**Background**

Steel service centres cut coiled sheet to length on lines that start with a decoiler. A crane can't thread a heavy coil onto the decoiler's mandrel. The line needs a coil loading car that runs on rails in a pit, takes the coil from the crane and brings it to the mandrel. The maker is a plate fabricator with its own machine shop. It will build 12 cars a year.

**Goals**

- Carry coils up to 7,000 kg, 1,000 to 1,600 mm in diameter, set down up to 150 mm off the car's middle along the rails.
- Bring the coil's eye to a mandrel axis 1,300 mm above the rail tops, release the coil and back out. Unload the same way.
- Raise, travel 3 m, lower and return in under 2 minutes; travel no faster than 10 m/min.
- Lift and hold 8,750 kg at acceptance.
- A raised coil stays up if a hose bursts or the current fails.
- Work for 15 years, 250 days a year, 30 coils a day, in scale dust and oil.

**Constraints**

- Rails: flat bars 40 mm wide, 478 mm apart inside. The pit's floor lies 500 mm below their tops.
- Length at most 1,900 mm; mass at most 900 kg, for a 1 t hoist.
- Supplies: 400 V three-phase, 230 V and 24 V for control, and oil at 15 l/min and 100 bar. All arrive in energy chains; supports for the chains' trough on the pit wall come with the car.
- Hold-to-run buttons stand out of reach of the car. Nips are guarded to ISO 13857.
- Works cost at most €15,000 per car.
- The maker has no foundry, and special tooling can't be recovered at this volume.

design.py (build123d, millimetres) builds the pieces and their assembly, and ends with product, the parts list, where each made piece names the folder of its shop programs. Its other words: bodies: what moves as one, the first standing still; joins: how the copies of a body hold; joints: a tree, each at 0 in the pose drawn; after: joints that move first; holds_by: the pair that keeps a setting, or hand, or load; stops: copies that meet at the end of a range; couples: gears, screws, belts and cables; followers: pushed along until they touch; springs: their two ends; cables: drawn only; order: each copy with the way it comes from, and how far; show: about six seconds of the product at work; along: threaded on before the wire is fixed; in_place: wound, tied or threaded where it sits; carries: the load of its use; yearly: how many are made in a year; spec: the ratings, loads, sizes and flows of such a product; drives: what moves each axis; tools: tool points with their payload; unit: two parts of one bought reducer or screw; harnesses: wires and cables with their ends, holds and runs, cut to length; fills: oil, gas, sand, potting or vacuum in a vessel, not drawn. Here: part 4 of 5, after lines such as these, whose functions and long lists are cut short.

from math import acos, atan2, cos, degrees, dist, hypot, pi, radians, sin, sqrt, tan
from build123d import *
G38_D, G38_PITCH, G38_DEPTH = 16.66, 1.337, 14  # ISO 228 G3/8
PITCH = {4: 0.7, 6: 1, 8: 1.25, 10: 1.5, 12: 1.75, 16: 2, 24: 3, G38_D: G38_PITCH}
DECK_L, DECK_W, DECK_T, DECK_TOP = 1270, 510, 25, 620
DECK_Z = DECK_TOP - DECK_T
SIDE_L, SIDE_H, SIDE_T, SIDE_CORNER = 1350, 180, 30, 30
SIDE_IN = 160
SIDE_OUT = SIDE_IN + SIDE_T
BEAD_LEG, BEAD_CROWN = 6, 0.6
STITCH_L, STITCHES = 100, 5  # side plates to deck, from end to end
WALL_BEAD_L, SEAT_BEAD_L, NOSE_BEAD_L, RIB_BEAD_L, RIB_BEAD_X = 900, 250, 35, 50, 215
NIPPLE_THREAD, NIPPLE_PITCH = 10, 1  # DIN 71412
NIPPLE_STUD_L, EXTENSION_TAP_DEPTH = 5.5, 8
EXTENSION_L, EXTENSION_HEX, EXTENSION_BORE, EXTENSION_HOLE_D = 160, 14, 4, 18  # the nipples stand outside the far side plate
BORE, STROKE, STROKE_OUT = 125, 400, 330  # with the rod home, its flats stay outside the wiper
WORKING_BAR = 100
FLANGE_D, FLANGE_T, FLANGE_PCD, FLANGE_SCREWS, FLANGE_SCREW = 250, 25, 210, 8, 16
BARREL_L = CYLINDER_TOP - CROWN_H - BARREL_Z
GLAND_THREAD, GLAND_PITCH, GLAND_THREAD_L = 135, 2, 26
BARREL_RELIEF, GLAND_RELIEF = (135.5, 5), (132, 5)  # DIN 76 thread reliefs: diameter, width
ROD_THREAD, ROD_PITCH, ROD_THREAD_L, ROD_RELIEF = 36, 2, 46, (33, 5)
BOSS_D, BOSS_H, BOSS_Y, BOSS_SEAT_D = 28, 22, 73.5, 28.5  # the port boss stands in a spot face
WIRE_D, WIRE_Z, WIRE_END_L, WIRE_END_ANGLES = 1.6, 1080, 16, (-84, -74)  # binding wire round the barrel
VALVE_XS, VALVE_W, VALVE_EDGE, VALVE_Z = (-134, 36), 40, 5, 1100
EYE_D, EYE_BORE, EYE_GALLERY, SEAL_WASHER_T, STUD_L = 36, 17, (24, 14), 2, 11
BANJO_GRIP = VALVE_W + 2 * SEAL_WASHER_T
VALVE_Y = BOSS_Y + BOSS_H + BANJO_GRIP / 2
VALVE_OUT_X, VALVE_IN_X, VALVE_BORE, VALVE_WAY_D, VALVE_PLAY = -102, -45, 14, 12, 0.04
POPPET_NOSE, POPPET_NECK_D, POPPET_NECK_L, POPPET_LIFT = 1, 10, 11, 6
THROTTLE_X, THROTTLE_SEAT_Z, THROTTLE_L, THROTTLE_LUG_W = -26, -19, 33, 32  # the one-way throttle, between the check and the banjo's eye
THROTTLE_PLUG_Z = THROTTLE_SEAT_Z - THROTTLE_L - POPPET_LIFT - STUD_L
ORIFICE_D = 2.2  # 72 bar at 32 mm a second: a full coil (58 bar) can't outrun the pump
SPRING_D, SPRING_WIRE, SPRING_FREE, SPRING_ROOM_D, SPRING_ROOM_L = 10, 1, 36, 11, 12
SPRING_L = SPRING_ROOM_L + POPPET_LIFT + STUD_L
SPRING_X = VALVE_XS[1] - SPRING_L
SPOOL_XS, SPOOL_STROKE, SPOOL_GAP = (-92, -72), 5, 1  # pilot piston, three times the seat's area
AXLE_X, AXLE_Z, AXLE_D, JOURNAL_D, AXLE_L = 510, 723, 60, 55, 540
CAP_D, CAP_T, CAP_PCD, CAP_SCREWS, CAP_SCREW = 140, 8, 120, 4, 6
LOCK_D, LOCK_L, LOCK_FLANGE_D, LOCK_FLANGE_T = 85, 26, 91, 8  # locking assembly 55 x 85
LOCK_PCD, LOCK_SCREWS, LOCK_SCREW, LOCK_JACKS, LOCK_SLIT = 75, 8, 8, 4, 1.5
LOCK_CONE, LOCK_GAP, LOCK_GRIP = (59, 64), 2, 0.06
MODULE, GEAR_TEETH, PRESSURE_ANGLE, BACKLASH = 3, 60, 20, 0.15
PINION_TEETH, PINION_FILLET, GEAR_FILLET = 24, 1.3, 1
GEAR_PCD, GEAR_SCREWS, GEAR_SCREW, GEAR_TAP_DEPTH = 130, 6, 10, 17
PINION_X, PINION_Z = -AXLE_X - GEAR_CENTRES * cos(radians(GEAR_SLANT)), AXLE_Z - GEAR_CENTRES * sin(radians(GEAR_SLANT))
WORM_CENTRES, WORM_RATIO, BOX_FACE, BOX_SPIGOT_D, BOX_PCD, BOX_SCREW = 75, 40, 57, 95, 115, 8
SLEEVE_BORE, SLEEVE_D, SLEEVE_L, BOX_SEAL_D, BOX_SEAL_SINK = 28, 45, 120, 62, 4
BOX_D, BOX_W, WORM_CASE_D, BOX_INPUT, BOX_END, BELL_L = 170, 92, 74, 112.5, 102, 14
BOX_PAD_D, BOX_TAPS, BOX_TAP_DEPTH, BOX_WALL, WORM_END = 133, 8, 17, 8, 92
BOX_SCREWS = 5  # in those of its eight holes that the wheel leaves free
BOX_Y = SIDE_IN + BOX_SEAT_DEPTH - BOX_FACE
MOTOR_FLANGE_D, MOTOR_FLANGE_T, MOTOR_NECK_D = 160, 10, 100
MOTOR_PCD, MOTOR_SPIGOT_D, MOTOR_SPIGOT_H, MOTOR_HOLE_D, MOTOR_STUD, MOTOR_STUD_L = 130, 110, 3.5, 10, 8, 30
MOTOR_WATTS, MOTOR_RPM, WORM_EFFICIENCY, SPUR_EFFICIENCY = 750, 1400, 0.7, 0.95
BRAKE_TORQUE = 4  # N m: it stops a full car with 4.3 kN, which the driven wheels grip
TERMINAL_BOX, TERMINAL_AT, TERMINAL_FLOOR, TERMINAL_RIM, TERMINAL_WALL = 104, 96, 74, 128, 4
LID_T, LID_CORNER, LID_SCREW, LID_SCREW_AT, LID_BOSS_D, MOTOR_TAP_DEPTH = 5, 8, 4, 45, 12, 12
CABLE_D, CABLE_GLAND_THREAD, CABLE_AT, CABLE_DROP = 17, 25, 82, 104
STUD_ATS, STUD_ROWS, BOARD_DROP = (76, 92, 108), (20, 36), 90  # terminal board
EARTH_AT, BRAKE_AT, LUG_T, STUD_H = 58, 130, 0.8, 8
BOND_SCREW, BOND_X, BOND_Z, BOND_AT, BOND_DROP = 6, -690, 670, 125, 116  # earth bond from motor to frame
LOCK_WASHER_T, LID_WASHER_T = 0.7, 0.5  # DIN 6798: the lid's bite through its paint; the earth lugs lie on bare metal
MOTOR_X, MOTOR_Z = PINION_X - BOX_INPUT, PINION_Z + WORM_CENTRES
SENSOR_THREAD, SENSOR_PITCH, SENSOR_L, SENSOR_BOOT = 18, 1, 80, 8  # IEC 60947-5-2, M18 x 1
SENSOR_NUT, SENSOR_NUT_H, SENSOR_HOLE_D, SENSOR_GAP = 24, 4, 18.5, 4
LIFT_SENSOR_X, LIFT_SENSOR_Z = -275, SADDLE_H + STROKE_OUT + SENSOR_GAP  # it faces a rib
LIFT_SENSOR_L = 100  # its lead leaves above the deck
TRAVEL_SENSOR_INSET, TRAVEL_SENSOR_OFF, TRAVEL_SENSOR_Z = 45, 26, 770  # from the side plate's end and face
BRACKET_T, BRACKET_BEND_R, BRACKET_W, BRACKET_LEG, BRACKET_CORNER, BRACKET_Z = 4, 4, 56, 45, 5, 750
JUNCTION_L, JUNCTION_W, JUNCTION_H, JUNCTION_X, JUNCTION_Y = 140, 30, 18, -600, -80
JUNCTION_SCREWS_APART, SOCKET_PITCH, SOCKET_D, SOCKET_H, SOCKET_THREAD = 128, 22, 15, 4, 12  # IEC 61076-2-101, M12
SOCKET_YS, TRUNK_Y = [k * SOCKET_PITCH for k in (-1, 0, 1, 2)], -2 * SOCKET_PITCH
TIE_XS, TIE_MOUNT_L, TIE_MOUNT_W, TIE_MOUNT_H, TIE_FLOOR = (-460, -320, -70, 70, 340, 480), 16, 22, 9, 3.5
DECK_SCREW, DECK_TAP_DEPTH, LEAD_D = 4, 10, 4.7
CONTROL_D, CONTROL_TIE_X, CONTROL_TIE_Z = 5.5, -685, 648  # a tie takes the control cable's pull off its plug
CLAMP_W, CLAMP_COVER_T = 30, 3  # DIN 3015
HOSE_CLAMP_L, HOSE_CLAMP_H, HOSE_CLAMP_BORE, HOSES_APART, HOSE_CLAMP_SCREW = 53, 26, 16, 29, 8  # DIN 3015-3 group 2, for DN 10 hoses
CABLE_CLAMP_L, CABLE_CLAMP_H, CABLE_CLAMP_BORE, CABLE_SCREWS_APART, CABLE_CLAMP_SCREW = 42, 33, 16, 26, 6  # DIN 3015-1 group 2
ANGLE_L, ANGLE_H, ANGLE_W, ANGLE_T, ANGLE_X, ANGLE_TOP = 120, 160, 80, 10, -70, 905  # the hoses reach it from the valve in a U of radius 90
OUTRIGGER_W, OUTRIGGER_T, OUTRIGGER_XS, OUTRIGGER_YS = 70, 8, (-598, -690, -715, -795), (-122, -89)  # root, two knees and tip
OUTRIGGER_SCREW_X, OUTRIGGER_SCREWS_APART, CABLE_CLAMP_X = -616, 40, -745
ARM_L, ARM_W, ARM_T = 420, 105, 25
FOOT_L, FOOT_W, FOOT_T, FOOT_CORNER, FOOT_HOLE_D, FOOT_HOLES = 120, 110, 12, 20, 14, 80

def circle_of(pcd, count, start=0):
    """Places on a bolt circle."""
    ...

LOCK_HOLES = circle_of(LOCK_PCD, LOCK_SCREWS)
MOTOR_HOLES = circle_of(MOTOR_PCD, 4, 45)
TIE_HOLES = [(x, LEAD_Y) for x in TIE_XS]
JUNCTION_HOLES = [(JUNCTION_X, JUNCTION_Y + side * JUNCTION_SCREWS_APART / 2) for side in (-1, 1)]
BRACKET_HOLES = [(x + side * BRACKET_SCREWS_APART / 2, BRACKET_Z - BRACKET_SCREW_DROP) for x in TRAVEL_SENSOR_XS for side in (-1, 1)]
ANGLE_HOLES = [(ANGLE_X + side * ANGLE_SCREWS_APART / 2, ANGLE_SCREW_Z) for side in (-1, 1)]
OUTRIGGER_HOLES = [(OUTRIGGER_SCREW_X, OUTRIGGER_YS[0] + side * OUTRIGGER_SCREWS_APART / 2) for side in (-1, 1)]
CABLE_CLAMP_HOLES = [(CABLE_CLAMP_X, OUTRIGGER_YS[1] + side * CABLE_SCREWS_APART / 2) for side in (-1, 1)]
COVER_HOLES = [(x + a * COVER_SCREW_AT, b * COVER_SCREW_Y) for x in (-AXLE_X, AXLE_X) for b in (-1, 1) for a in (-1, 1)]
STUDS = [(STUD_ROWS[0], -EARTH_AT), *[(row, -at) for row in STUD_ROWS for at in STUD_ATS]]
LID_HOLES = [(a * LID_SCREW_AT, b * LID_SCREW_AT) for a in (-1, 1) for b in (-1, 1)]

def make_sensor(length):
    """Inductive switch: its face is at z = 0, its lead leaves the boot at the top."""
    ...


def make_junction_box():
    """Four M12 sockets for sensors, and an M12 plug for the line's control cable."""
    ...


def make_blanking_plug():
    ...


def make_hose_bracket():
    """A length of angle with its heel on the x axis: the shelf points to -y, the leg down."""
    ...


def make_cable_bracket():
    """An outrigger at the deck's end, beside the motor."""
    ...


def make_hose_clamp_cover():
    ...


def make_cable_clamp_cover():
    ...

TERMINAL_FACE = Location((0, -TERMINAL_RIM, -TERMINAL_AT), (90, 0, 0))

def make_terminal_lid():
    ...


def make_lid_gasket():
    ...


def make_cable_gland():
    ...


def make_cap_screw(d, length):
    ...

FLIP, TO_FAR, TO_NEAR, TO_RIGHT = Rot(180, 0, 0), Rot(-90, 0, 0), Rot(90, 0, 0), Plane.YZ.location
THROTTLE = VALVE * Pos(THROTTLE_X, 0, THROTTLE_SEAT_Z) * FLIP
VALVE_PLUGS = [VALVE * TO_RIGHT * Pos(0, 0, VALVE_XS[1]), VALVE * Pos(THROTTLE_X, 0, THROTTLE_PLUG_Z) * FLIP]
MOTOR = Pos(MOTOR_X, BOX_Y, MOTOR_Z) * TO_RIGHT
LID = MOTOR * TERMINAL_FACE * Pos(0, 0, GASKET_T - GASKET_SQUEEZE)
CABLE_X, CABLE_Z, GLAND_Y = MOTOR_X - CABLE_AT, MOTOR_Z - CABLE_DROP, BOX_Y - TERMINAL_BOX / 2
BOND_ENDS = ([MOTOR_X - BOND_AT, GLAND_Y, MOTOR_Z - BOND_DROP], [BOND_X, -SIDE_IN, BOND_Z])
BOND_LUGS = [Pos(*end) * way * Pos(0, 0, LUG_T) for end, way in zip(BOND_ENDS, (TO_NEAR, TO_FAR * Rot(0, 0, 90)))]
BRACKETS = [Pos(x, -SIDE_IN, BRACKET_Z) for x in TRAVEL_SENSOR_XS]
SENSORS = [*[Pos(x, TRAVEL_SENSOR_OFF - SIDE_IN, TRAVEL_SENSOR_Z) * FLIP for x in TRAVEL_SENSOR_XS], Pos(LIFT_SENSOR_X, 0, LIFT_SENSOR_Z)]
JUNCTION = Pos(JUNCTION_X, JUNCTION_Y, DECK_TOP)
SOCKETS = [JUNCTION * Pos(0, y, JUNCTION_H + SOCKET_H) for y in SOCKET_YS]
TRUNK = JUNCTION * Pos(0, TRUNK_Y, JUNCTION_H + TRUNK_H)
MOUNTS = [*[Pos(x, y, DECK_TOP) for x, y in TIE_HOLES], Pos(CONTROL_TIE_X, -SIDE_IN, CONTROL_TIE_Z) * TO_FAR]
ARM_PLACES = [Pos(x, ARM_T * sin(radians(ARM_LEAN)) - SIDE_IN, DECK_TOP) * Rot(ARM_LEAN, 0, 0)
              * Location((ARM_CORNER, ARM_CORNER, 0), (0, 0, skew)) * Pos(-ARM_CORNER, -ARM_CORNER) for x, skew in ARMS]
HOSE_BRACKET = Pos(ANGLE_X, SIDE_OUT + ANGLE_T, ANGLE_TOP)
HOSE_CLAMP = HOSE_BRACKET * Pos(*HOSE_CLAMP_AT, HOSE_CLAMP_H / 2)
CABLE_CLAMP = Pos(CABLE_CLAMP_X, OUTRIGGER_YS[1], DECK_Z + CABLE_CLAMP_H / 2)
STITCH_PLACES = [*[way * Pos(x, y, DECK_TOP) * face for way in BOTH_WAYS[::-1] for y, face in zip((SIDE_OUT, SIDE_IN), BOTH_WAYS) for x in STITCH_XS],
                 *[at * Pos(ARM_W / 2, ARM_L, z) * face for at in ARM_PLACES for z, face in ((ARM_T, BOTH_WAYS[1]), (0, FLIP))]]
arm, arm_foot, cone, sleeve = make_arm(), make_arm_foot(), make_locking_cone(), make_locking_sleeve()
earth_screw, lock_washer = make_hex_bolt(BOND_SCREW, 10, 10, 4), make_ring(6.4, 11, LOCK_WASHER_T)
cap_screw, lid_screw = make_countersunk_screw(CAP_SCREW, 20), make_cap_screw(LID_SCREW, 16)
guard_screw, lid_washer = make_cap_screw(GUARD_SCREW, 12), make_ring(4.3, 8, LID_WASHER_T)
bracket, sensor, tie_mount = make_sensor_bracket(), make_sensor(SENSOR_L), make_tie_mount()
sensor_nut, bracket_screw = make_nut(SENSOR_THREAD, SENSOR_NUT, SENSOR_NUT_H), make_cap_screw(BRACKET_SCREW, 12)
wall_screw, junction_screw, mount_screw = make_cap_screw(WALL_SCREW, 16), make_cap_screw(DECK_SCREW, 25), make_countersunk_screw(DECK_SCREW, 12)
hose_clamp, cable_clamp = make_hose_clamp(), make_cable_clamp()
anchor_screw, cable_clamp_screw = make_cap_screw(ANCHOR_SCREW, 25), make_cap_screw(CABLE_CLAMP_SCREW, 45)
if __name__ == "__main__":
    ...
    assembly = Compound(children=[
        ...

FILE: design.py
        MOTOR * TERMINAL_FACE * make_lid_gasket(),  # Lid gasket-1
        LID * make_terminal_lid(),  # Terminal lid-1
        *[LID * Pos(x, y, LID_T) * lid_washer for x, y in LID_HOLES],  # Lid washer
        *[LID * Pos(x, y, LID_T + LID_WASHER_T) * lid_screw for x, y in LID_HOLES],  # Lid screw
        Pos(CABLE_X, GLAND_Y, CABLE_Z) * TO_NEAR * make_cable_gland(),  # Cable gland-1
        *[at * lock_washer for at in BOND_LUGS],  # Lock washer
        *[at * Pos(0, 0, LOCK_WASHER_T) * earth_screw for at in BOND_LUGS],  # Earth screw

        *[at * bracket for at in BRACKETS],  # Sensor bracket
        *[Pos(x, BRACKET_T - SIDE_IN, z) * TO_FAR * bracket_screw for x, z in BRACKET_HOLES],  # Bracket screw
        *[at * sensor for at in SENSORS[:2]],  # Sensor
        SENSORS[2] * make_sensor(LIFT_SENSOR_L),  # Saddle sensor-1
        *[at * Pos(0, TRAVEL_SENSOR_OFF, z) * sensor_nut for z in (0, -BRACKET_T - SENSOR_NUT_H) for at in BRACKETS],  # Sensor nut
        Pos(LIFT_SENSOR_X, 0, DECK_Z - SENSOR_NUT_H) * sensor_nut,  # Sensor nut-5
        JUNCTION * make_junction_box(),  # Junction box-1
        SOCKETS[-1] * make_blanking_plug(),  # Blanking plug-1
        *[Pos(x, y, DECK_TOP + JUNCTION_H) * junction_screw for x, y in JUNCTION_HOLES],  # Junction screw
        *[at * tie_mount for at in MOUNTS],  # Tie mount
        *[at * Pos(0, 0, TIE_FLOOR) * mount_screw for at in MOUNTS],  # Mount screw

        HOSE_BRACKET * make_hose_bracket(),  # Hose bracket-1
        *[Pos(x, SIDE_OUT + ANGLE_T, z) * TO_FAR * anchor_screw for x, z in ANGLE_HOLES],  # Anchor screw
        HOSE_CLAMP * hose_clamp,  # Hose clamp-1
        HOSE_CLAMP * FLIP * hose_clamp,  # Hose clamp-2
        HOSE_CLAMP * Pos(0, 0, HOSE_CLAMP_H / 2) * make_hose_clamp_cover(),  # Hose clamp cover-1
        HOSE_CLAMP * Pos(0, 0, HOSE_CLAMP_H / 2 + CLAMP_COVER_T) * make_cap_screw(HOSE_CLAMP_SCREW, 40),  # Hose clamp screw-1
        Pos(0, 0, DECK_Z - OUTRIGGER_T) * make_cable_bracket(),  # Cable bracket-1
        *[Pos(x, y, DECK_Z - OUTRIGGER_T) * FLIP * anchor_screw for x, y in OUTRIGGER_HOLES],  # Anchor screw
        CABLE_CLAMP * cable_clamp,  # Cable clamp-1
        CABLE_CLAMP * FLIP * cable_clamp,  # Cable clamp-2
        CABLE_CLAMP * Pos(0, 0, CABLE_CLAMP_H / 2) * make_cable_clamp_cover(),  # Cable clamp cover-1
        *[Pos(x, y, DECK_Z + CABLE_CLAMP_H + CLAMP_COVER_T) * cable_clamp_screw for x, y in CABLE_CLAMP_HOLES],  # Cable clamp screw

        *[at * arm for at in ARM_PLACES],  # Arm
        *[at * Pos(FOOT_L / 2, ARM_L, ARM_T / 2) * TO_FAR * arm_foot for at in ARM_PLACES],  # Arm foot
    ])


# ================================================================ product
def copies(name, *numbers):
    return [f"{name}-{n}" for n in numbers]


def run_of(name, first, last):
    return copies(name, *range(first, last + 1))


def thread(male, d, pitch, start, end):
    return {"male": male, "d": d, "pitch": pitch, "from": list(start), "to": list(end)}


def put(names, way, travel):
    return {"put": [names] if isinstance(names, str) else names, "from": way, "travel": travel}


def rounded(way):
    """The same way, with a point on the curve between each two."""
    ends = [way[0], *way, way[-1]]
    middles = [[(9 * (b + c) - a - d) / 16 for a, b, c, d in zip(*ends[k:k + 4])] for k in range(len(way) - 1)]
    return [point for pair in zip(way, middles) for point in pair] + [way[-1]]


def sensor_lead(n, copy, signal, pin, way, length=SENSOR_L):
    """A sensor's own lead, and its angled plug in the junction box: the two ends, and the cable between them."""
    boot = SENSORS[n - 1] * Pos(0, 0, length + SENSOR_BOOT)
    ends = {f"sensor {n}": {"on": copy, "by": "lead", "at": list(boot.position), "out": list(boot.z_axis.direction), "row": RIGHT},
            f"plug {n}": {"on": "Junction box-1", "by": "M12 4", "at": list(SOCKETS[n - 1].position), "out": ABOVE, "row": FAR, "exit": way,
                          "keyed": "numbered sleeves"}}
    cores = [["+24V", "1", "1", "brown", 0.02], ["0V", "2", "3", "blue", 0.01], [signal, "3", pin, "black", 0.01]]
    return ends, {"kind": "3x0.34 PUR cable", "d": LEAD_D, "from": f"sensor {n}", "to": f"plug {n}", "cores": cores}


def axle_body(axle, wheels):
    ends = (2 * axle - 1, 2 * axle)
    return [f"Axle-{axle}", *wheels, *run_of("Locking screw", (ends[0] - 1) * LOCK_SCREWS + 1, ends[1] * LOCK_SCREWS),
            *[c for name in ("Bearing inner", "Spacer", "Locking cone", "Locking sleeve") for c in copies(name, *ends)]]


ABOVE, BELOW, NEAR, FAR, LEFT, RIGHT = [0, 0, 1], [0, 0, -1], [0, -1, 0], [0, 1, 0], [-1, 0, 0], [1, 0, 0]
HUB_WAYS = {1: NEAR, 2: FAR, 3: NEAR, 4: FAR}
WHEELS = {1: "Wheel-1", 2: "Gear wheel-1", 3: "Wheel-2", 4: "Wheel-3"}
SIDES = ("Near side plate-1", "Far side plate-1")
S235, S355, C45, CRMO, BRONZE = "mild steel S235", "structural steel S355", "steel C45", "alloy steel 42CrMo4", "bronze CuSn12"
BLACK, GLOSS = "#25282d paint", "#15171a paint"
MOTOR_UNIT = f"brake motor IEC 80, reduced B5 flange 160, 4 poles, 400 V {MOTOR_WATTS} W, {MOTOR_RPM} rpm, brake {BRAKE_TORQUE} Nm, with thermal protector"
BOX_UNIT = f"worm gearbox 075, {WORM_RATIO}:1, IEC 71 B5 input, hollow shaft {SLEEVE_BORE}"
VALVE_UNIT = f"pilot-operated check valve G3/8 with one-way throttle, orifice {ORIFICE_D}, banjo mounted, pilot ratio 3, 350 bar, 30 l/min"
LOCK_UNIT = "keyless locking assembly 55 x 85, flanged clamp ring"
BEARING_UNIT = "sealed spherical roller bearing 22211-2RS, 55 x 100 x 31"
PINION_BEARING_UNIT = "sealed deep groove ball bearing 6208-2RS, 40 x 80 x 18"
G38_STUD = thread(True, G38_D, G38_PITCH, (0, 0, 0), (0, 0, -STUD_L))
COIL_KG = 7000
PUSH = WORKING_BAR / 10 * pi * BORE ** 2 / 4
AXLE_RPM = MOTOR_RPM / WORM_RATIO * PINION_TEETH / GEAR_TEETH
AXLE_TORQUE = round(MOTOR_WATTS * WORM_EFFICIENCY * SPUR_EFFICIENCY / (AXLE_RPM * pi / 30))

MADE = {
    "Coil plate": (S355, BLACK), "Long wall": (S355, BLACK), "End wall": (S355, BLACK), "Rib": (S355, BLACK),
    "Column block": (S355, BLACK), "Rod seat": (S355, BLACK), "Column": (C45, "steel"),
    "Deck": (S355, BLACK), "Near side plate": (S355, BLACK), "Far side plate": (S355, BLACK), "Web": (S355, BLACK),
    "Cylinder seat": (S355, BLACK), "Guide tube": (S355, BLACK), "Tube stay": (S355, BLACK), "Guide bush": (BRONZE, "bronze"),
    "Barrel": (S355, BLACK), "Cylinder base": (S355, BLACK), "Cylinder flange": (S355, BLACK), "Port block": (S355, BLACK),
    "Port boss": (S355, BLACK), "Riser pipe": (S235, BLACK),
    "Gland": (C45, "blackened steel"), "Piston": (C45, "steel"), "Piston rod": (C45, "chrome"), "Oil pipe": (S235, "zinc steel"),
    "Axle": (CRMO, "steel"), "Wheel": (CRMO, "steel"), "Gear wheel": (CRMO, "steel"),
    "Bearing cap": (C45, "blackened steel"), "Spacer": (C45, "blackened steel"), "Pinion spacer": (C45, "blackened steel"),
    "Ring gear": (CRMO, "steel"), "Pinion shaft": (CRMO, "steel"), "End washer": (C45, "blackened steel"), "Pinion guard": (S355, BLACK),
    "Sensor bracket": (S355, "zinc steel"), "Arm": (S235, "steel"), "Arm foot": (S235, BLACK),
    "Hose bracket": (S235, BLACK), "Cable bracket": (S355, BLACK),
    "Wheel cover": (S235, BLACK), "Gear cover": (S235, BLACK),
}
PIECES = {name: {"folder": name.lower().replace(" ", "_"), "material": material, "finish": finish} for name, (material, finish) in MADE.items()}
PIECES["Barrel"]["threads"] = [thread(False, GLAND_THREAD, GLAND_PITCH, (0, 0, z), (0, 0, z + way * GLAND_THREAD_L)) for z, way in ((0, 1), (BARREL_L, -1))]
PIECES["Port boss"]["threads"] = [thread(False, G38_D, G38_PITCH, (0, 0, BOSS_H), (0, 0, BOSS_H - G38_DEPTH))]
PIECES["Deck"]["threads"] = [thread(False, SENSOR_THREAD, SENSOR_PITCH, (LIFT_SENSOR_X, 0, 0), (LIFT_SENSOR_X, 0, DECK_T))]
PIECES["Gland"]["threads"] = PIECES["Cylinder base"]["threads"] = [thread(True, GLAND_THREAD, GLAND_PITCH, (0, 0, GLAND_RELIEF[1]), (0, 0, GLAND_THREAD_L))]
BEADS = {"Wall weld": WALL_BEAD_L, "Seat weld": SEAT_BEAD_L, "Rib weld": RIB_BEAD_L, "Nose weld": NOSE_BEAD_L, "Stitch weld": STITCH_L}
BEAD_GRAMS = 0.17  # a mm
SIDE_STITCHES = [run_of("Stitch weld", 2 * STITCHES * k + 1, 2 * STITCHES * (k + 1)) for k in (0, 1)]
ARM_STITCHES = [copies("Stitch weld", 4 * STITCHES + n, 4 * STITCHES + n + 1) for n in (1, 3)]

# Supplies. Cabinet, hold-to-run and stop buttons and power pack belong to the line and stand apart; flags, buffers, energy chains and covers to the pit.
#   400 V, three phases, 2 A from a motor breaker, reversing contactors and a soft starter: cores 1 to 3 of the motor cable, to U1, V1 and W1; earth to the motor's stud
#     The starter ramps from 60% of the voltage in 3 s, so a full car starts with about the rated torque; the other way is locked for 1 s after a stop
#   230 V, 0.2 A from a 2 A fuse and the brake contactor: cores 4 and 5, to the rectifier; without current the brake is on
#   230 V, 0.1 A from the same fuse and the contactors' coils: cores 6 and 7, through the thermal protector in the windings, which drops them out
#   24 V, 0.06 A from a 1 A fuse at the line's controller: through the control cable to the junction box, and from its sockets through the sensors' leads
#     Sensor-1 and Sensor-2 open at their flags, or when a lead breaks, and drop that way's contactor
#     Saddle sensor-1 closes once the saddle is down. The car may travel while it OR the decoiler's "mandrel collapsed" switch is closed:
#     so a raised coil is carried on, centred and drawn off both ways, but a raised saddle can't drag at a coil that the mandrel grips
#   oil, 15 l/min, relief at 100 bar, from a 4/3 valve that vents both lines at rest: Hose nipple-1 lifts, Hose nipple-2 lowers and opens the check valve
STUD_Y, STUD_Z = BOX_Y + STUD_ROWS[0], MOTOR_Z - BOARD_DROP
CORES = [("U", "motor.U1", "brown", 2), ("V", "motor.V1", "black", 2), ("W", "motor.W1", "grey", 2),
         ("Brake L", "brake.1", "red", 0.2), ("Brake N", "brake.2", "blue", 0.2),
         ("TB1", "protector.1", "white", 0.1), ("TB2", "protector.2", "violet", 0.1), ("PE", "earth.1", "green-yellow", 0)]
# From the gland the cable makes a slack loop to its clamp, which takes all the pull of the trailing length
CABLE_ANCHOR = list(CABLE_CLAMP.position)
CABLE_LOOP = [[CABLE_X, GLAND_Y - 50, CABLE_Z], [-795, -45, 705], [-735, -55, 722], [-675, -75, 668], [-705, -87, 618]]
# In store that length is wound by hand round the gearmotor, one row a turn, and its end hangs down; it is unwound before the car runs.
CABLE_LEAD = [[-790, -86, 600], [-830, -50, 560], [-830, 30, 520], [-822, 110, 535], [-825, 188, 635]]
CABLE_TURNS = [
    [[-817, 212, 750], [-781, 172, 846], [-708, 74, 914], [-661, -19, 850], [-675, -18, 738], [-721, 47, 692]],
    [[-756, 122, 701], [-724, 193, 771], [-685, 176, 872], [-644, 34, 888], [-666, -40, 752], [-714, 57, 660]],
    [[-735, 178, 692], [-697, 198, 795], [-667, 113, 888], [-651, 10, 849], [-707, 4, 749], [-755, 157, 673]],
    [[-717, 223, 733], [-677, 198, 804], [-660, 107, 868], [-668, 8, 803], [-696, 50, 647], [-725, 177, 631]],
    [[-699, 243, 715], [-659, 198, 805], [-643, 90, 860], [-645, -28, 771], [-695, 32, 615], [-707, 191, 629]],
    [[-675, 244, 723], [-640, 194, 808], [-631, 92, 845], [-655, -2, 763], [-684, 51, 633], [-687, 219, 619]],
    [[-652, 271, 730], [-604, 195, 808], [-603, 87, 853], [-633, -4, 783], [-665, 19, 642], [-671, 189, 611]],
    [[-660, 254, 702], [-622, 192, 809], [-610, 72, 828], [-620, -7, 763], [-648, -44, 668], [-644, -71, 593]],
]
CABLE_TAIL, CABLE_END = [[-619, -125, 466], [-588, -150, 416], [-534, -175, 379]], [-468, -192, 355]
CABLE_WAY = rounded([[CABLE_CLAMP_X - CLAMP_W / 2, *CABLE_ANCHOR[1:]], *sum(CABLE_TURNS, CABLE_LEAD), *CABLE_TAIL, CABLE_END])
TAPE_POINTS = {"Motor-1": [CABLE_TURNS[0][1]],
               "Gearbox-1": [CABLE_TURNS[0][5], CABLE_TURNS[1][5], CABLE_TURNS[3][4], CABLE_TURNS[5][4]],
               "Far side plate-1": [turn[1] for turn in CABLE_TURNS[1:]] + [CABLE_TURNS[4][5], CABLE_TURNS[6][5]],
               "Deck-1": [CABLE_TURNS[-1][-1]]}
TAPED = dict(sorted((CABLE_WAY.index(point), on) for on, points in TAPE_POINTS.items() for point in points))
TAPES = {f"tape {n}": {"by": "tape", "on": on, "at": CABLE_WAY[k], "along": list((Vector(CABLE_WAY[k + 1]) - Vector(CABLE_WAY[k - 1])).normalized())}
         for n, (k, on) in enumerate(TAPED.items(), 1)}
HANK = [item for start, end, name in zip([0, *TAPED], [*TAPED, len(CABLE_WAY) - 1], [*TAPES, "line"])
        for item in (round(1.01 * sum(map(dist, CABLE_WAY[start:end], CABLE_WAY[start + 1:]))), *CABLE_WAY[start + 1:end], name)]
BREAK_PIN, MAKE_PIN = "2", "4"  # IEC 60947-5-2
REAR_ENDS, REAR_LEAD = sensor_lead(1, "Sensor-1", "Rear limit", BREAK_PIN, LEFT)
FRONT_ENDS, FRONT_LEAD = sensor_lead(2, "Sensor-2", "Front limit", BREAK_PIN, RIGHT)
SADDLE_ENDS, SADDLE_LEAD = sensor_lead(3, "Saddle sensor-1", "Saddle down", MAKE_PIN, RIGHT, LIFT_SENSOR_L)
CONTROL_TIE = [CONTROL_TIE_X, TIE_MOUNT_H + CONTROL_D / 2 - SIDE_IN, CONTROL_TIE_Z]
CONTROL_END = [DECK_L / 2 - SIDE_L, *CONTROL_TIE[1:]]  # it goes on beside the motor's cable in the energy chain, and is drawn to the car's end
CONTROL_CORES = [("Rear limit", 1, "white", 0.01), ("Front limit", 2, "green", 0.01), ("Saddle down", 3, "yellow", 0.01),
                 ("+24V", 5, "brown", 0.06), ("0V", 7, "blue", 0.03)]
TIES = {f"tie {n}": {"tie": f"Tie mount-{n}", "at": [x, y, DECK_TOP + TIE_MOUNT_H + (LEAD_D if x < LIFT_SENSOR_X else LEAD_D / 2)], "along": LEFT}
        for n, (x, y) in enumerate(TIE_HOLES, 1)}

product = {
    "name": "Coil car, 7 t, of a cut-to-length line",
    "yearly": 12,
    "pieces": {
        **PIECES,
        **{name: {"bought": f"MAG filler wire ISO 14341 G3Si1, laid as a {BEAD_LEG} fillet {length} long", "material": S355, "finish": BLACK,
                  "grams": round(BEAD_GRAMS * length)} for name, length in BEADS.items()},
        # Screws from M8 up are class 10.9. Those without a lock washer go in with thread locker, which isn't listed as a join
        "Column screw": {"bought": "ISO4762 M16x45"},  # 200 N m
        "Column washer": {"bought": "ISO7089 M16"},
        "Rod screw": {"bought": "ISO4762 M24x50"},  # 400 N m, with a spanner on the rod's flats
        "Rod washer": {"bought": "heavy washer DIN 6340 25", "material": "steel", "finish": "blackened steel", "grams": 145},
        "Spherical washer": {"bought": "spherical washer DIN 6319 C 37, hardened", "material": "steel", "finish": "blackened steel", "grams": 190},
        "Conical seat": {"bought": "conical seat washer DIN 6319 D 42, hardened", "material": "steel", "finish": "blackened steel", "grams": 235},
        "Thrust washer": {"bought": "thrust washer ISO 6525 48 x 74 x 2, steel lined with bronze and PTFE",
                          "material": "steel", "finish": "steel", "grams": 37},
        "Wall screw": {"bought": "ISO4762 M12x16"},
        "Flange screw": {"bought": "ISO4762 M16x45"},
        "Gland screw": {"bought": "ISO4026 M6x12"},
        "Piston nut": {"bought": f"ISO7040 M{ROD_THREAD}x{ROD_PITCH}"},  # 800 N m, with the rod's flats in the vice
        "Cap screw": {"bought": "ISO10642 M6x20"},
        "Locking screw": {"bought": "ISO4762 M8x30", "finish": "blackened steel"},  # these are class 12.9 and oiled, as the locking assemblies come
        "Gear screw": {"bought": "ISO4762 M10x30"},  # 65 N m: they hold 2300 N m, three times the motor's peak
        "Gearbox screw": {"bought": "ISO4762 M8x35"},  # 35 N m: they hold 1100 N m, nearly four times the motor's peak
        "Pinion bolt": {"bought": "ISO10642 M10x30", "finish": "blackened steel"},  # 40 N m
        "Motor stud": {"bought": "stud bolt DIN 939 M8 x 20", "material": "steel", "finish": "blackened steel", "grams": 10,
                       "threads": [thread(True, MOTOR_STUD, PITCH[MOTOR_STUD], (0, 0, 0), (0, 0, -MOTOR_STUD_L))]},
        "Motor washer": {"bought": "wedge lock washer DIN 25201 M8, wide, 8.7 x 16.6 x 2", "material": "steel", "finish": "zinc steel", "grams": 2.4},
        "Motor nut": {"bought": "ISO4032 M8", "finish": "blackened steel"},
        "Earth screw": {"bought": "ISO4017 M6x10"},
        "Lock washer": {"bought": "serrated lock washer DIN 6798 A 6.4", "material": "steel", "finish": "zinc steel", "grams": 0.3},
        "Lid screw": {"bought": "ISO4762 M4x16"},
        "Lid washer": {"bought": "serrated lock washer DIN 6798 A 4.3", "material": "steel", "finish": "zinc steel", "grams": 0.1},
        "Guard screw": {"bought": "ISO4762 M6x12"},
        "Cover screw": {"bought": "ISO4762 M6x12"},
        "Bracket screw": {"bought": "ISO4762 M6x12"},
        "Junction screw": {"bought": "ISO4762 M4x25"},
        "Mount screw": {"bought": "ISO10642 M4x12"},
        "Anchor screw": {"bought": "ISO4762 M10x25"},  # 65 N m
        "Hose clamp screw": {"bought": "ISO4762 M8x40"},
        "Cable clamp screw": {"bought": "ISO4762 M6x45"},
        "Hose clamp": {"bought": "twin clamp half DIN 3015-3, group 2, 16", "material": "PP", "finish": "black plastic", "grams": 12},
        "Hose clamp cover": {"bought": "cover plate DIN 3015-3, group 2", "material": "steel", "finish": "zinc steel", "grams": 35},
        "Cable clamp": {"bought": "clamp half DIN 3015-1, group 2, 16", "material": "PP", "finish": "black plastic", "grams": 11},
        "Cable clamp cover": {"bought": "cover plate DIN 3015-1, group 2", "material": "steel", "finish": "zinc steel", "grams": 27},
        "Key": {"bought": "parallel key DIN 6885 A 8 x 7 x 80", "material": C45, "finish": "steel", "grams": 34},
        # rollers or balls and cage are one piece with the inner ring, the seals with the outer one
        "Bearing inner": {"bought": BEARING_UNIT, "material": "bearing steel 100Cr6", "finish": "steel", "grams": 620},
        "Bearing outer": {"bought": BEARING_UNIT, "material": "bearing steel 100Cr6", "finish": "blackened steel", "grams": 380},
        "Pinion bearing inner": {"bought": PINION_BEARING_UNIT, "material": "bearing steel 100Cr6", "finish": "steel", "grams": 190},
        "Pinion bearing outer": {"bought": PINION_BEARING_UNIT, "material": "bearing steel 100Cr6", "finish": "blackened steel", "grams": 185},
        "Locking cone": {"bought": LOCK_UNIT, "material": C45, "finish": "steel", "grams": 330},
        "Locking sleeve": {"bought": LOCK_UNIT, "material": C45, "finish": "steel", "grams": 430,
                           "threads": [thread(False, LOCK_SCREW, PITCH[LOCK_SCREW], (x, y, -LOCK_GAP), (x, y, -LOCK_L)) for x, y in LOCK_HOLES]},
        "Guide wiper": {"bought": "press-in wiper 75 x 85 x 7/10", "material": "rubber NBR", "finish": "black rubber", "grams": 25},
        "Grease nipple": {"bought": "grease nipple DIN 71412 A M10x1", "material": "steel", "finish": "zinc steel", "grams": 7,
                          "threads": [thread(True, NIPPLE_THREAD, NIPPLE_PITCH, (0, 0, 0), (0, 0, -NIPPLE_STUD_L))]},
        "Grease extension": {"bought": f"grease nipple extension M10x1, {EXTENSION_L} long", "material": "steel", "finish": "blackened steel", "grams": 150,
                             "threads": [thread(True, NIPPLE_THREAD, NIPPLE_PITCH, (0, 0, 0), (0, 0, -NIPPLE_STUD_L)),
                                         thread(False, NIPPLE_THREAD, NIPPLE_PITCH, (0, 0, EXTENSION_L), (0, 0, EXTENSION_L - EXTENSION_TAP_DEPTH))]},
        "Gland O-ring": {"bought": "ORING 121x3.5", "material": "rubber NBR"},
        "Base O-ring": {"bought": "ORING 121x3.5", "material": "rubber NBR"},
        "Pilot O-ring": {"bought": "ORING 11x1.8", "material": "rubber NBR"},
        "Piston O-ring": {"bought": "ORING 36x2.5", "material": "rubber NBR"},
        "Rod wiper": {"bought": "rod wiper 75 x 83 x 5/8", "material": "rubber PU", "finish": "blue rubber", "grams": 6},
        "Rod seal": {"bought": "rod lip seal, U-ring 75 x 90 x 12", "material": "rubber PU", "finish": "blue rubber", "grams": 25},
        "Backup ring": {"bought": "backup ring 75 x 90 x 2, 55 Shore D", "material": "rubber PU", "finish": "black rubber", "grams": 5},
        "Rod guide ring": {"bought": "fabric guide tape 15 x 2.5 for rod 75", "material": "phenolic laminate", "finish": "brown plastic", "grams": 12},
        "Piston seal": {"bought": "piston seal 125 x 109.5 x 6.3", "material": "rubber PU", "finish": "blue rubber", "grams": 22},
        "Wear band": {"bought": "fabric guide tape 15 x 2.5 for bore 125", "material": "phenolic laminate", "finish": "brown plastic", "grams": 19},
        "Check valve": {"bought": VALVE_UNIT, "material": "steel", "finish": BLACK, "grams": 2280,
                        "threads": [*[thread(False, G38_D, G38_PITCH, (x, 0, 0), (x + way * G38_DEPTH, 0, 0)) for x, way in zip(VALVE_XS, (1, -1))],
                                    thread(False, G38_D, G38_PITCH, (VALVE_IN_X, VALVE_W / 2, 0), (VALVE_IN_X, VALVE_W / 2 - G38_DEPTH, 0)),
                                    thread(False, G38_D, G38_PITCH, (VALVE_OUT_X, 0, -VALVE_W / 2), (VALVE_OUT_X, 0, G38_DEPTH - VALVE_W / 2)),
                                    thread(False, G38_D, G38_PITCH, (THROTTLE_X, 0, THROTTLE_PLUG_Z), (THROTTLE_X, 0, THROTTLE_PLUG_Z + G38_DEPTH))]},
        "Pilot piston": {"bought": VALVE_UNIT, "material": "steel", "finish": "steel", "grams": 42},
        "Poppet": {"bought": VALVE_UNIT, "material": "steel", "finish": "steel", "grams": 40},
        "Throttle poppet": {"bought": VALVE_UNIT, "material": "steel", "finish": "steel", "grams": 21},
        "Valve plug": {"bought": VALVE_UNIT, "material": "steel", "finish": "zinc steel", "grams": 37, "threads": [G38_STUD]},
        "Poppet spring": {"bought": f"compression spring, wire {SPRING_WIRE}, outer {SPRING_D}, free length {SPRING_FREE}, 9 active coils",
                          "material": "spring steel", "finish": "steel", "grams": 2},
        "Binding wire": {"bought": f"annealed binding wire {WIRE_D}", "material": "steel", "finish": "zinc steel", "grams": 8},
        "Banjo bolt": {"bought": "banjo bolt G3/8", "material": "steel", "finish": "zinc steel", "grams": 80,
                       "threads": [thread(True, G38_D, G38_PITCH, (0, 0, 4 - BANJO_GRIP), (0, 0, -BANJO_GRIP - STUD_L))]},
        # the rubber lips of the bonded seals and the sealing rings of the fittings' studs are left out
        "Bonded seal": {"bought": "bonded seal washer G3/8", "material": "steel", "finish": "zinc steel", "grams": 3},
        "Hose nipple": {"bought": "stud fitting G3/8 to 12L", "material": "steel", "finish": "blackened steel", "grams": 40, "threads": [G38_STUD]},
        "Pipe fitting": {"bought": "cutting ring fitting G3/8 to 12L", "material": "steel", "finish": "zinc steel", "grams": 75, "threads": [G38_STUD]},
        "Pipe union": {"bought": "cutting ring fitting, straight union 12L", "material": "steel", "finish": "zinc steel", "grams": 85},
        "Gearbox": {"bought": BOX_UNIT, "material": "aluminium A380", "finish": GLOSS, "grams": 4800,
                    "threads": [thread(False, BOX_SCREW, PITCH[BOX_SCREW], (x, BOX_FACE, z), (x, BOX_FACE - BOX_TAP_DEPTH, z))
                                for x, z in circle_of(BOX_PCD, BOX_TAPS)]
                    + [thread(False, MOTOR_STUD, PITCH[MOTOR_STUD], (-BOX_INPUT, y, WORM_CENTRES + z), (MOTOR_FLANGE_T - BOX_INPUT, y, WORM_CENTRES + z))
                       for y, z in MOTOR_HOLES]},
        # the worm wheel's rim is bronze; teeth, bearings and seals are left out
        "Gearbox output": {"bought": BOX_UNIT, "material": "steel", "finish": "blackened steel", "grams": 2900},
        "Gearbox worm": {"bought": BOX_UNIT, "material": "steel", "finish": "steel", "grams": 1300},
        "Gearbox plate": {"bought": BOX_UNIT, "material": "aluminium 5052-H32", "finish": "aluminium", "grams": 3},
        "Star link": {"bought": "terminal link M4, three holes", "material": "brass C260", "finish": "brass", "grams": 2},
        "Terminal nut": {"bought": "ISO4032 M4"},
        # stator, bearings, brake and the steel cowl are one piece with the aluminium case
        "Motor": {"bought": MOTOR_UNIT, "material": "aluminium A380", "finish": GLOSS, "grams": 11500,
                  "threads": [*[thread(False, LID_SCREW, PITCH[LID_SCREW], (x, -TERMINAL_RIM, z - TERMINAL_AT),
                                       (x, MOTOR_TAP_DEPTH - TERMINAL_RIM, z - TERMINAL_AT)) for x, z in LID_HOLES],
                              *[thread(True, 4, PITCH[4], (x, -BOARD_DROP, z), (x, -BOARD_DROP - STUD_H, z)) for x, z in STUDS],
                              thread(False, BOND_SCREW, PITCH[BOND_SCREW], (-TERMINAL_BOX / 2, -BOND_DROP, -BOND_AT),
                                     (MOTOR_TAP_DEPTH - TERMINAL_BOX / 2, -BOND_DROP, -BOND_AT)),
                              thread(False, CABLE_GLAND_THREAD, 1.5, (-TERMINAL_BOX / 2, -CABLE_DROP, -CABLE_AT),
                                     (TERMINAL_WALL - TERMINAL_BOX / 2, -CABLE_DROP, -CABLE_AT))]},
        "Motor shaft": {"bought": MOTOR_UNIT, "material": "steel", "finish": "steel", "grams": 2800},
        "Motor fan": {"bought": MOTOR_UNIT, "material": "PP", "finish": "light grey plastic", "grams": 55},
        "Motor plate": {"bought": MOTOR_UNIT, "material": "aluminium 5052-H32", "finish": "aluminium", "grams": 5},
        "Terminal lid": {"bought": "terminal box lid, IEC 80", "material": "aluminium A380", "finish": GLOSS, "grams": 140},
        "Lid gasket": {"bought": "terminal box gasket, IEC 80", "material": "rubber NBR", "finish": "black rubber", "grams": 3},
        "Cable gland": {"bought": "cable gland M25 x 1.5", "material": "PA6", "finish": "dark grey plastic", "grams": 18,
                        "threads": [thread(True, CABLE_GLAND_THREAD, 1.5, (0, 0, 0), (0, 0, -8))]},
        **{name: {"bought": f"inductive proximity sensor M18 x 1, {length} long, flush, 8 mm, 24 V PNP, normally {rest}, IP67, lead with angled M12 plug",
                  "material": "brass C360", "finish": "nickel", "grams": 70,
                  "threads": [thread(True, SENSOR_THREAD, SENSOR_PITCH, (0, 0, 0), (0, 0, length))]}
           for name, rest, length in (("Sensor", "closed", SENSOR_L), ("Saddle sensor", "open", LIFT_SENSOR_L))},
        "Sensor nut": {"bought": "lock nut M18 x 1", "material": "brass C360", "finish": "nickel", "grams": 8,
                       "threads": [thread(False, SENSOR_THREAD, SENSOR_PITCH, (0, 0, 0), (0, 0, SENSOR_NUT_H))]},
        "Junction box": {"bought": "passive junction box, 4 x M12, pins 2 and 4 bridged, with M12 8-pin trunk plug, 24 V, IP67",
                         "material": "PBT-GF30", "finish": "dark grey plastic", "grams": 120,
                         "threads": [thread(False, SOCKET_THREAD, 1, (0, y, JUNCTION_H + SOCKET_H), (0, y, JUNCTION_H - SOCKET_H)) for y in SOCKET_YS]},
        "Blanking plug": {"bought": "blanking plug M12 x 1", "material": "PA6", "finish": "black plastic", "grams": 2,
                          "threads": [thread(True, SOCKET_THREAD, 1, (0, 0, 0), (0, 0, -7))]},
        "Tie mount": {"bought": "screw-on cable tie mount 22 x 16", "material": "PA6", "finish": "black plastic", "grams": 2},
    },
    "bodies": {
        "saddle": ["Coil plate-1"],
        "carriage": ["Deck-1", *SIDES, *run_of("Web", 1, 4), "Cylinder seat-1", *run_of("Guide tube", 1, 2), *run_of("Guide bush", 1, 4),
                     *run_of("Guide wiper", 1, 4), *run_of("Grease extension", 1, 2), *run_of("Grease nipple", 1, 2),
                     *run_of("Tube stay", 1, 4), *run_of("Stitch weld", 1, len(STITCH_PLACES)),
                     "Barrel-1", "Cylinder base-1", "Cylinder flange-1", "Port block-1", *run_of("Flange screw", 1, FLANGE_SCREWS),
                     "Base O-ring-1", "Port boss-1", *run_of("Valve plug", 1, 2), *run_of("Poppet spring", 1, 2), "Binding wire-1",
                     "Gland-1", "Gland screw-1", "Gland O-ring-1", "Rod wiper-1", "Rod seal-1", "Backup ring-1", *run_of("Rod guide ring", 1, 2),
                     "Check valve-1", "Banjo bolt-1", *run_of("Bonded seal", 1, 2), *run_of("Hose nipple", 1, 2),
                     "Riser pipe-1", "Pipe union-1", "Oil pipe-1", "Pipe fitting-1",
                     "Hose bracket-1", *run_of("Hose clamp", 1, 2), "Hose clamp cover-1", "Hose clamp screw-1", *run_of("Anchor screw", 1, 4),
                     "Cable bracket-1", *run_of("Cable clamp", 1, 2), "Cable clamp cover-1", *run_of("Cable clamp screw", 1, 2),
                     *run_of("Bearing outer", 1, 4), *run_of("Bearing cap", 1, 4), *run_of("Cap screw", 1, 4 * CAP_SCREWS),
                     "Gearbox-1", "Gearbox plate-1", *run_of("Gearbox screw", 1, BOX_SCREWS), "Pinion bearing outer-1", "Motor-1", "Motor plate-1",
                     *run_of("Motor stud", 1, 4), *run_of("Motor washer", 1, 4), *run_of("Motor nut", 1, 4),
                     "Star link-1", *run_of("Terminal nut", 1, len(STUDS)), *run_of("Earth screw", 1, 2), *run_of("Lock washer", 1, 2),
                     "Lid gasket-1", "Terminal lid-1", *run_of("Lid screw", 1, 4), *run_of("Lid washer", 1, 4), "Cable gland-1",
                     *run_of("Sensor bracket", 1, 2), *run_of("Bracket screw", 1, 4), *run_of("Sensor", 1, 2), *run_of("Sensor nut", 1, 5),
                     "Saddle sensor-1", "Junction box-1", "Blanking plug-1", *run_of("Junction screw", 1, 2),
                     *run_of("Tie mount", 1, len(MOUNTS)), *run_of("Mount screw", 1, len(MOUNTS)),
                     "Pinion guard-1", *run_of("Guard screw", 1, 2), *run_of("Wheel cover", 1, 3), "Gear cover-1",
                     *run_of("Cover screw", 1, len(COVER_HOLES)), *run_of("Arm", 1, 2), *run_of("Arm foot", 1, 2)],
        "driven axle": axle_body(1, ["Wheel-1", "Gear wheel-1", "Ring gear-1", *run_of("Gear screw", 1, GEAR_SCREWS)]),
        "idle axle": axle_body(2, ["Wheel-2", "Wheel-3"]),
        "pinion": ["Pinion shaft-1", "Pinion bearing inner-1", "Pinion spacer-1", "Key-1", "End washer-1", "Pinion bolt-1", "Gearbox output-1"],
        "rotor": ["Motor shaft-1", "Motor fan-1", "Gearbox worm-1"],
        "pilot piston": ["Pilot piston-1", "Pilot O-ring-1"],
        "poppet": ["Poppet-1"],
        "throttle": ["Throttle poppet-1"],
    },
    "joins": [
        # MAG welds: grooves between the coil plates, between stays and tubes and in the cylinder's flange, oil-tight fillets round the ports, else plain fillets.
        # The riser is TIG-welded into its block. Only the beads that stand proud in the open are drawn
        ["Coil plate-1", "Coil plate-2", "weld"],
        *[[f"{part}-{n}", f"Coil plate-{k}", "weld"] for part in ("End wall", "Rib") for n in (1, 2) for k in (1, 2)],
        *[[f"Long wall-{n}", other, "weld"] for n in (1, 2) for other in (f"Coil plate-{n}", "End wall-1", "End wall-2", "Rod seat-1")],
        *[[f"Column block-{n}", f"{part}-{n}", "weld"] for n in (1, 2) for part in ("End wall", "Rib")],
        *[[f"Rib-{n}", "Rod seat-1", "weld"] for n in (1, 2)],
        *[[part, "Deck-1", "weld"] for part in (*SIDES, *run_of("Web", 1, 4), *run_of("Guide tube", 1, 2), "Cylinder seat-1")],
        *[[web, side, "weld"] for web in run_of("Web", 1, 4) for side in SIDES],
        *[[stay, part, "weld"] for n, web in ((1, "Web-1"), (2, "Web-4")) for stay in copies("Tube stay", 2 * n - 1, 2 * n) for part in (f"Guide tube-{n}", web)],
        *[[part, "Barrel-1", "weld"] for part in ("Cylinder flange-1", "Port block-1", "Port boss-1")],
        ["Riser pipe-1", "Port block-1", "weld"],
        *[[f"{bead}-{n}", f"Long wall-{n}", "weld"] for bead in ("Wall weld", "Seat weld") for n in (1, 2)],
        *[[f"{bead}-{n}", f"Rib-{(n + 1) // 2}", "weld"] for bead in ("Rib weld", "Nose weld") for n in (1, 2, 3, 4)],
        *[[bead, part, "weld"] for part, beads in zip((*SIDES, "Arm-1", "Arm-2"), SIDE_STITCHES + ARM_STITCHES) for bead in beads],
        ["Binding wire-1", "Barrel-1", "tie"],
        *[[f"Arm foot-{n}", f"Arm-{n}", "weld"] for n in (1, 2)],
        *[[f"Arm-{n}", part, "rests"] for n in (1, 2) for part in ("Deck-1", *SIDES)],
        *[[f"{part}-{n + k}", f"Guide tube-{n}", "press"] for part in ("Guide bush", "Guide wiper") for n in (1, 2) for k in (0, 2)],
        # cutting rings bite into the pipes, and their nuts can be undone
        ["Riser pipe-1", "Pipe union-1", "crimp"],
        *[["Oil pipe-1", fitting, "crimp"] for fitting in ("Pipe union-1", "Pipe fitting-1")],
        *[[f"Bearing inner-{n}", f"Axle-{(n + 1) // 2}", "press"] for n in HUB_WAYS],
        # eight M8 at 41 N m draw the cones together: about 2000 N m and 75 kN a wheel
        *[[f"Locking cone-{n}", f"Axle-{(n + 1) // 2}", "clamp"] for n in HUB_WAYS],
        *[[f"Locking sleeve-{n}", wheel, "clamp"] for n, wheel in WHEELS.items()],
        *[[part, "Pinion shaft-1", "press"] for part in ("Key-1", "Pinion bearing inner-1")],
        ["Rod seal-1", "Gland-1", "press"],  # it is folded into a closed groove, and its outer lip presses on the floor
    ],

    "joints": [
        {"name": "lift", "type": "slide", "on": "saddle", "moves": "carriage", "at": [0, 0, DECK_Z], "axis": ABOVE,
         "range": [-STROKE_OUT, STROKE - STROKE_OUT]},
        {"name": "travel", "type": "hinge", "on": "carriage", "moves": "driven axle", "at": [-AXLE_X, 0, AXLE_Z], "axis": FAR},
        {"name": "idle", "type": "hinge", "on": "carriage", "moves": "idle axle", "at": [AXLE_X, 0, AXLE_Z], "axis": FAR},
        {"name": "pinion", "type": "hinge", "on": "carriage", "moves": "pinion", "at": [PINION_X, BOX_Y, PINION_Z], "axis": FAR},
        {"name": "rotor", "type": "hinge", "on": "carriage", "moves": "rotor", "at": [MOTOR_X, BOX_Y, MOTOR_Z], "axis": RIGHT},
        {"name": "pilot", "type": "slide", "on": "carriage", "moves": "pilot piston", "at": [sum(SPOOL_XS) / 2, VALVE_Y, VALVE_Z], "axis": RIGHT,
         "range": [0, SPOOL_STROKE], "holds_by": "load"},
        {"name": "poppet", "type": "slide", "on": "carriage", "moves": "poppet", "at": [SPRING_X, VALVE_Y, VALVE_Z], "axis": RIGHT,
         "range": [0, POPPET_LIFT], "holds_by": "load"},
        {"name": "throttle", "type": "slide", "on": "carriage", "moves": "throttle", "at": list(THROTTLE.position), "axis": BELOW,
         "range": [0, POPPET_LIFT], "holds_by": "load"},
    ],
    "stops": [
        {"joint": "lift", "at": -STROKE_OUT, "between": ["Piston-1", "Cylinder base-1"]},
        {"joint": "lift", "at": STROKE - STROKE_OUT, "between": ["Piston-1", "Gland-1"]},
        {"joint": "pilot", "at": 0, "between": ["Pilot piston-1", "Hose nipple-2"]},
        {"joint": "pilot", "at": SPOOL_STROKE, "between": ["Pilot piston-1", "Check valve-1"]},
        {"joint": "poppet", "at": 0, "between": ["Poppet-1", "Check valve-1"]},
        {"joint": "poppet", "at": POPPET_LIFT, "between": ["Poppet-1", "Valve plug-1"]},
        {"joint": "throttle", "at": 0, "between": ["Throttle poppet-1", "Check valve-1"]},
        {"joint": "throttle", "at": POPPET_LIFT, "between": ["Throttle poppet-1", "Valve plug-2"]},
    ],
    "followers": [{"joint": "poppet", "between": ["Poppet-1", "Pilot piston-1"], "toward": -1}],
    "springs": [{"copy": f"Poppet spring-{n}", "from": ["carriage", list(at.position)], "to": [body, list((at * Pos(0, 0, -SPRING_L)).position)]}
                for n, (at, body) in enumerate(zip(VALVE_PLUGS, ("poppet", "throttle")), 1)],
    "couples": [
        {"follows": "pinion", "drive": "travel", "ratio": -GEAR_TEETH / PINION_TEETH, "between": ["Pinion shaft-1", "Ring gear-1"]},
        {"follows": "rotor", "drive": "pinion", "ratio": WORM_RATIO, "between": ["Gearbox worm-1", "Gearbox output-1"], "unit": True},
    ],
    "drives": [
        {"joint": "lift", "by": ["Barrel-1", "Piston rod-1"], "rated": round(PUSH, -2), "peak": round(PUSH, -2), "speed": 20, "brake": True},
        # the car runs 7.9 m a minute; only when it is blocked does the motor reach twice its rated torque
        {"joint": "travel", "by": ["Motor-1", "Motor shaft-1"], "rated": AXLE_TORQUE, "peak": 2 * AXLE_TORQUE, "speed": round(6 * AXLE_RPM), "brake": True},
    ],
    "tools": [{"on": "Deck-1", "at": [0, 0, DECK_TOP], "payload_kg": COIL_KG}],
    "carries": [{"on": list(WHEELS.values()), "newtons": round(9.81 * COIL_KG, -2)}],  # what the rails return under a full coil
    "fills": [{"in": "Barrel-1", "of": "mineral oil", "litres": 4.7}],
    "harnesses": [{
        "name": "Motor cable", "after": "Rod screw-1",
        "ends": {"line": {"by": "open", "body": "carriage", "at": CABLE_END, "out": [-0.9, 0.25, 0.3]},
                 "strip": {"by": "strip", "body": "carriage", "at": [CABLE_X, GLAND_Y + 14, CABLE_Z], "along": FAR},
                 "motor": {"on": "Motor-1", "by": "ring M4", "at": [MOTOR_X - STUD_ATS[1], STUD_Y, STUD_Z], "out": NEAR, "row": BELOW,
                           "pins": {pin: [MOTOR_X - at, STUD_Y, STUD_Z] for pin, at in zip(("U1", "V1", "W1"), STUD_ATS)}},
                 "earth": {"on": "Motor-1", "by": "ring M4", "at": [MOTOR_X - EARTH_AT, STUD_Y, STUD_Z], "out": NEAR, "row": BELOW},
                 "brake": {"on": "Motor-1", "by": "ferrule", "at": [MOTOR_X - BRAKE_AT, STUD_Y, STUD_Z - 6], "out": NEAR, "row": RIGHT, "pitch": 7},
                 "protector": {"on": "Motor-1", "by": "ferrule", "at": [MOTOR_X - BRAKE_AT, STUD_Y, STUD_Z - 18], "out": NEAR, "row": RIGHT, "pitch": 7}},
        "holds": {"gland": {"by": "Cable gland-1", "at": [CABLE_X, GLAND_Y - 10, CABLE_Z], "along": FAR},
                  "anchor": {"by": "Cable clamp-1", "at": CABLE_ANCHOR, "along": LEFT}, **TAPES},
        "runs": [["strip", 24, "gland", 410, *CABLE_LOOP, "anchor", *HANK],
                 ["strip", 54, "motor"], ["strip", 64, "earth"], ["strip", 82, "brake"], ["strip", 82, "protector"]],
        "cables": [{"kind": "8x1.5 rubber cable", "d": CABLE_D, "from": "line", "to": "strip",
                    "cores": [[net, str(k), str(k), colour, amps] for k, (net, _, colour, amps) in enumerate(CORES, 1)]}],
        "wires": [[net, f"strip.{k}", end, f"1.5 mm2 {colour} 600 V", amps] for k, (net, end, colour, amps) in enumerate(CORES, 1)],
    }, {
        "name": "Earth bond", "after": "Rod screw-1",
        "ends": {"motor": {"on": "Motor-1", "by": "ring M6", "at": BOND_ENDS[0], "out": BELOW, "row": NEAR},
                 "frame": {"on": "Near side plate-1", "by": "ring M6", "at": BOND_ENDS[1], "out": LEFT, "row": FAR}},
        "runs": [["motor", 305, [-850, 10, 630], [-770, -110, 655], "frame"]],
        "wires": [["PE", "motor.1", "frame.1", "4 mm2 green-yellow"]],
    }, {
        "name": "Control cable", "after": "Rod screw-1",
        "ends": {"controller": {"by": "open", "body": "carriage", "at": CONTROL_END, "out": RIGHT},
                 "trunk": {"on": "Junction box-1", "by": "M12 8", "at": list(TRUNK.position), "out": ABOVE, "row": FAR, "exit": LEFT}},
        "holds": {"relief": {"tie": f"Tie mount-{len(MOUNTS)}", "at": CONTROL_TIE, "along": LEFT}},
        "runs": [["trunk", 95, "relief", 30, "controller"]],
        "cables": [{"kind": "5x0.34 PUR cable", "d": CONTROL_D, "from": "controller", "to": "trunk",
                    "cores": [[net, str(k), str(pin), colour, amps] for k, (net, pin, colour, amps) in enumerate(CONTROL_CORES, 1)]}],
    }, {
        "name": "Rear sensor lead", "after": "Rod screw-1",
        "ends": REAR_ENDS,
        "runs": [["sensor 1", 92, "plug 1"]],
        "cables": [REAR_LEAD],
    }, {
        "name": "Front and saddle sensor leads", "after": "Rod screw-1",
        "ends": {**FRONT_ENDS, **SADDLE_ENDS},
        "holds": TIES,
        "runs": [["sensor 2", 145, "tie 6", 142, "tie 5", 275, "tie 4", 142, "tie 3", 255, "tie 2", 142, "tie 1", 143, "plug 2"],
                 ["sensor 3", 148, [-278, -70, 648], "tie 2"], ["tie 1", 150, "plug 3"]],
        "cables": [FRONT_LEAD, SADDLE_LEAD],
    }],
    "order": [
        {"put": ["Coil plate-1"]},
        put("Coil plate-2", NEAR, 30),
        put(run_of("End wall", 1, 2), ABOVE, 100),
        put(run_of("Rib", 1, 2), ABOVE, 120),
        put(run_of("Rib weld", 1, 4), ABOVE, 120),
        put(run_of("Column block", 1, 2), ABOVE, 120),
        put("Rod seat-1", NEAR, 450),
        put(run_of("Long wall", 1, 2), ABOVE, 180),
        put(run_of("Wall weld", 1, 2), ABOVE, 180),
        put(run_of("Seat weld", 1, 2) + run_of("Nose weld", 1, 4), ABOVE, 30),
        put(copies("Wall screw", 1, 2), LEFT, 30),
        put(copies("Wall screw", 3, 4), RIGHT, 30),
        put(run_of("Column", 1, 2), ABOVE, 100),
        put(run_of("Column washer", 1, 2), BELOW, 200),
        put(run_of("Column screw", 1, 2), BELOW, 200),
        *[put(name, ABOVE, 60) for name in ("Thrust washer-1", "Conical seat-1", "Spherical washer-1")],  # in grease
        {"group": "barrel", "steps": [
            {"put": ["Barrel-1"]},
            {"group": "riser", "steps": [{"put": ["Port block-1"]}, put("Riser pipe-1", ABOVE, 20)]},
            put("@riser", FAR, 30),
            put("Port boss-1", FAR, 30),
            put("Cylinder flange-1", BELOW, 50)]},
        {"group": "base", "steps": [
            {"put": ["Cylinder base-1"]},
            put("Base O-ring-1", BELOW, 40)]},
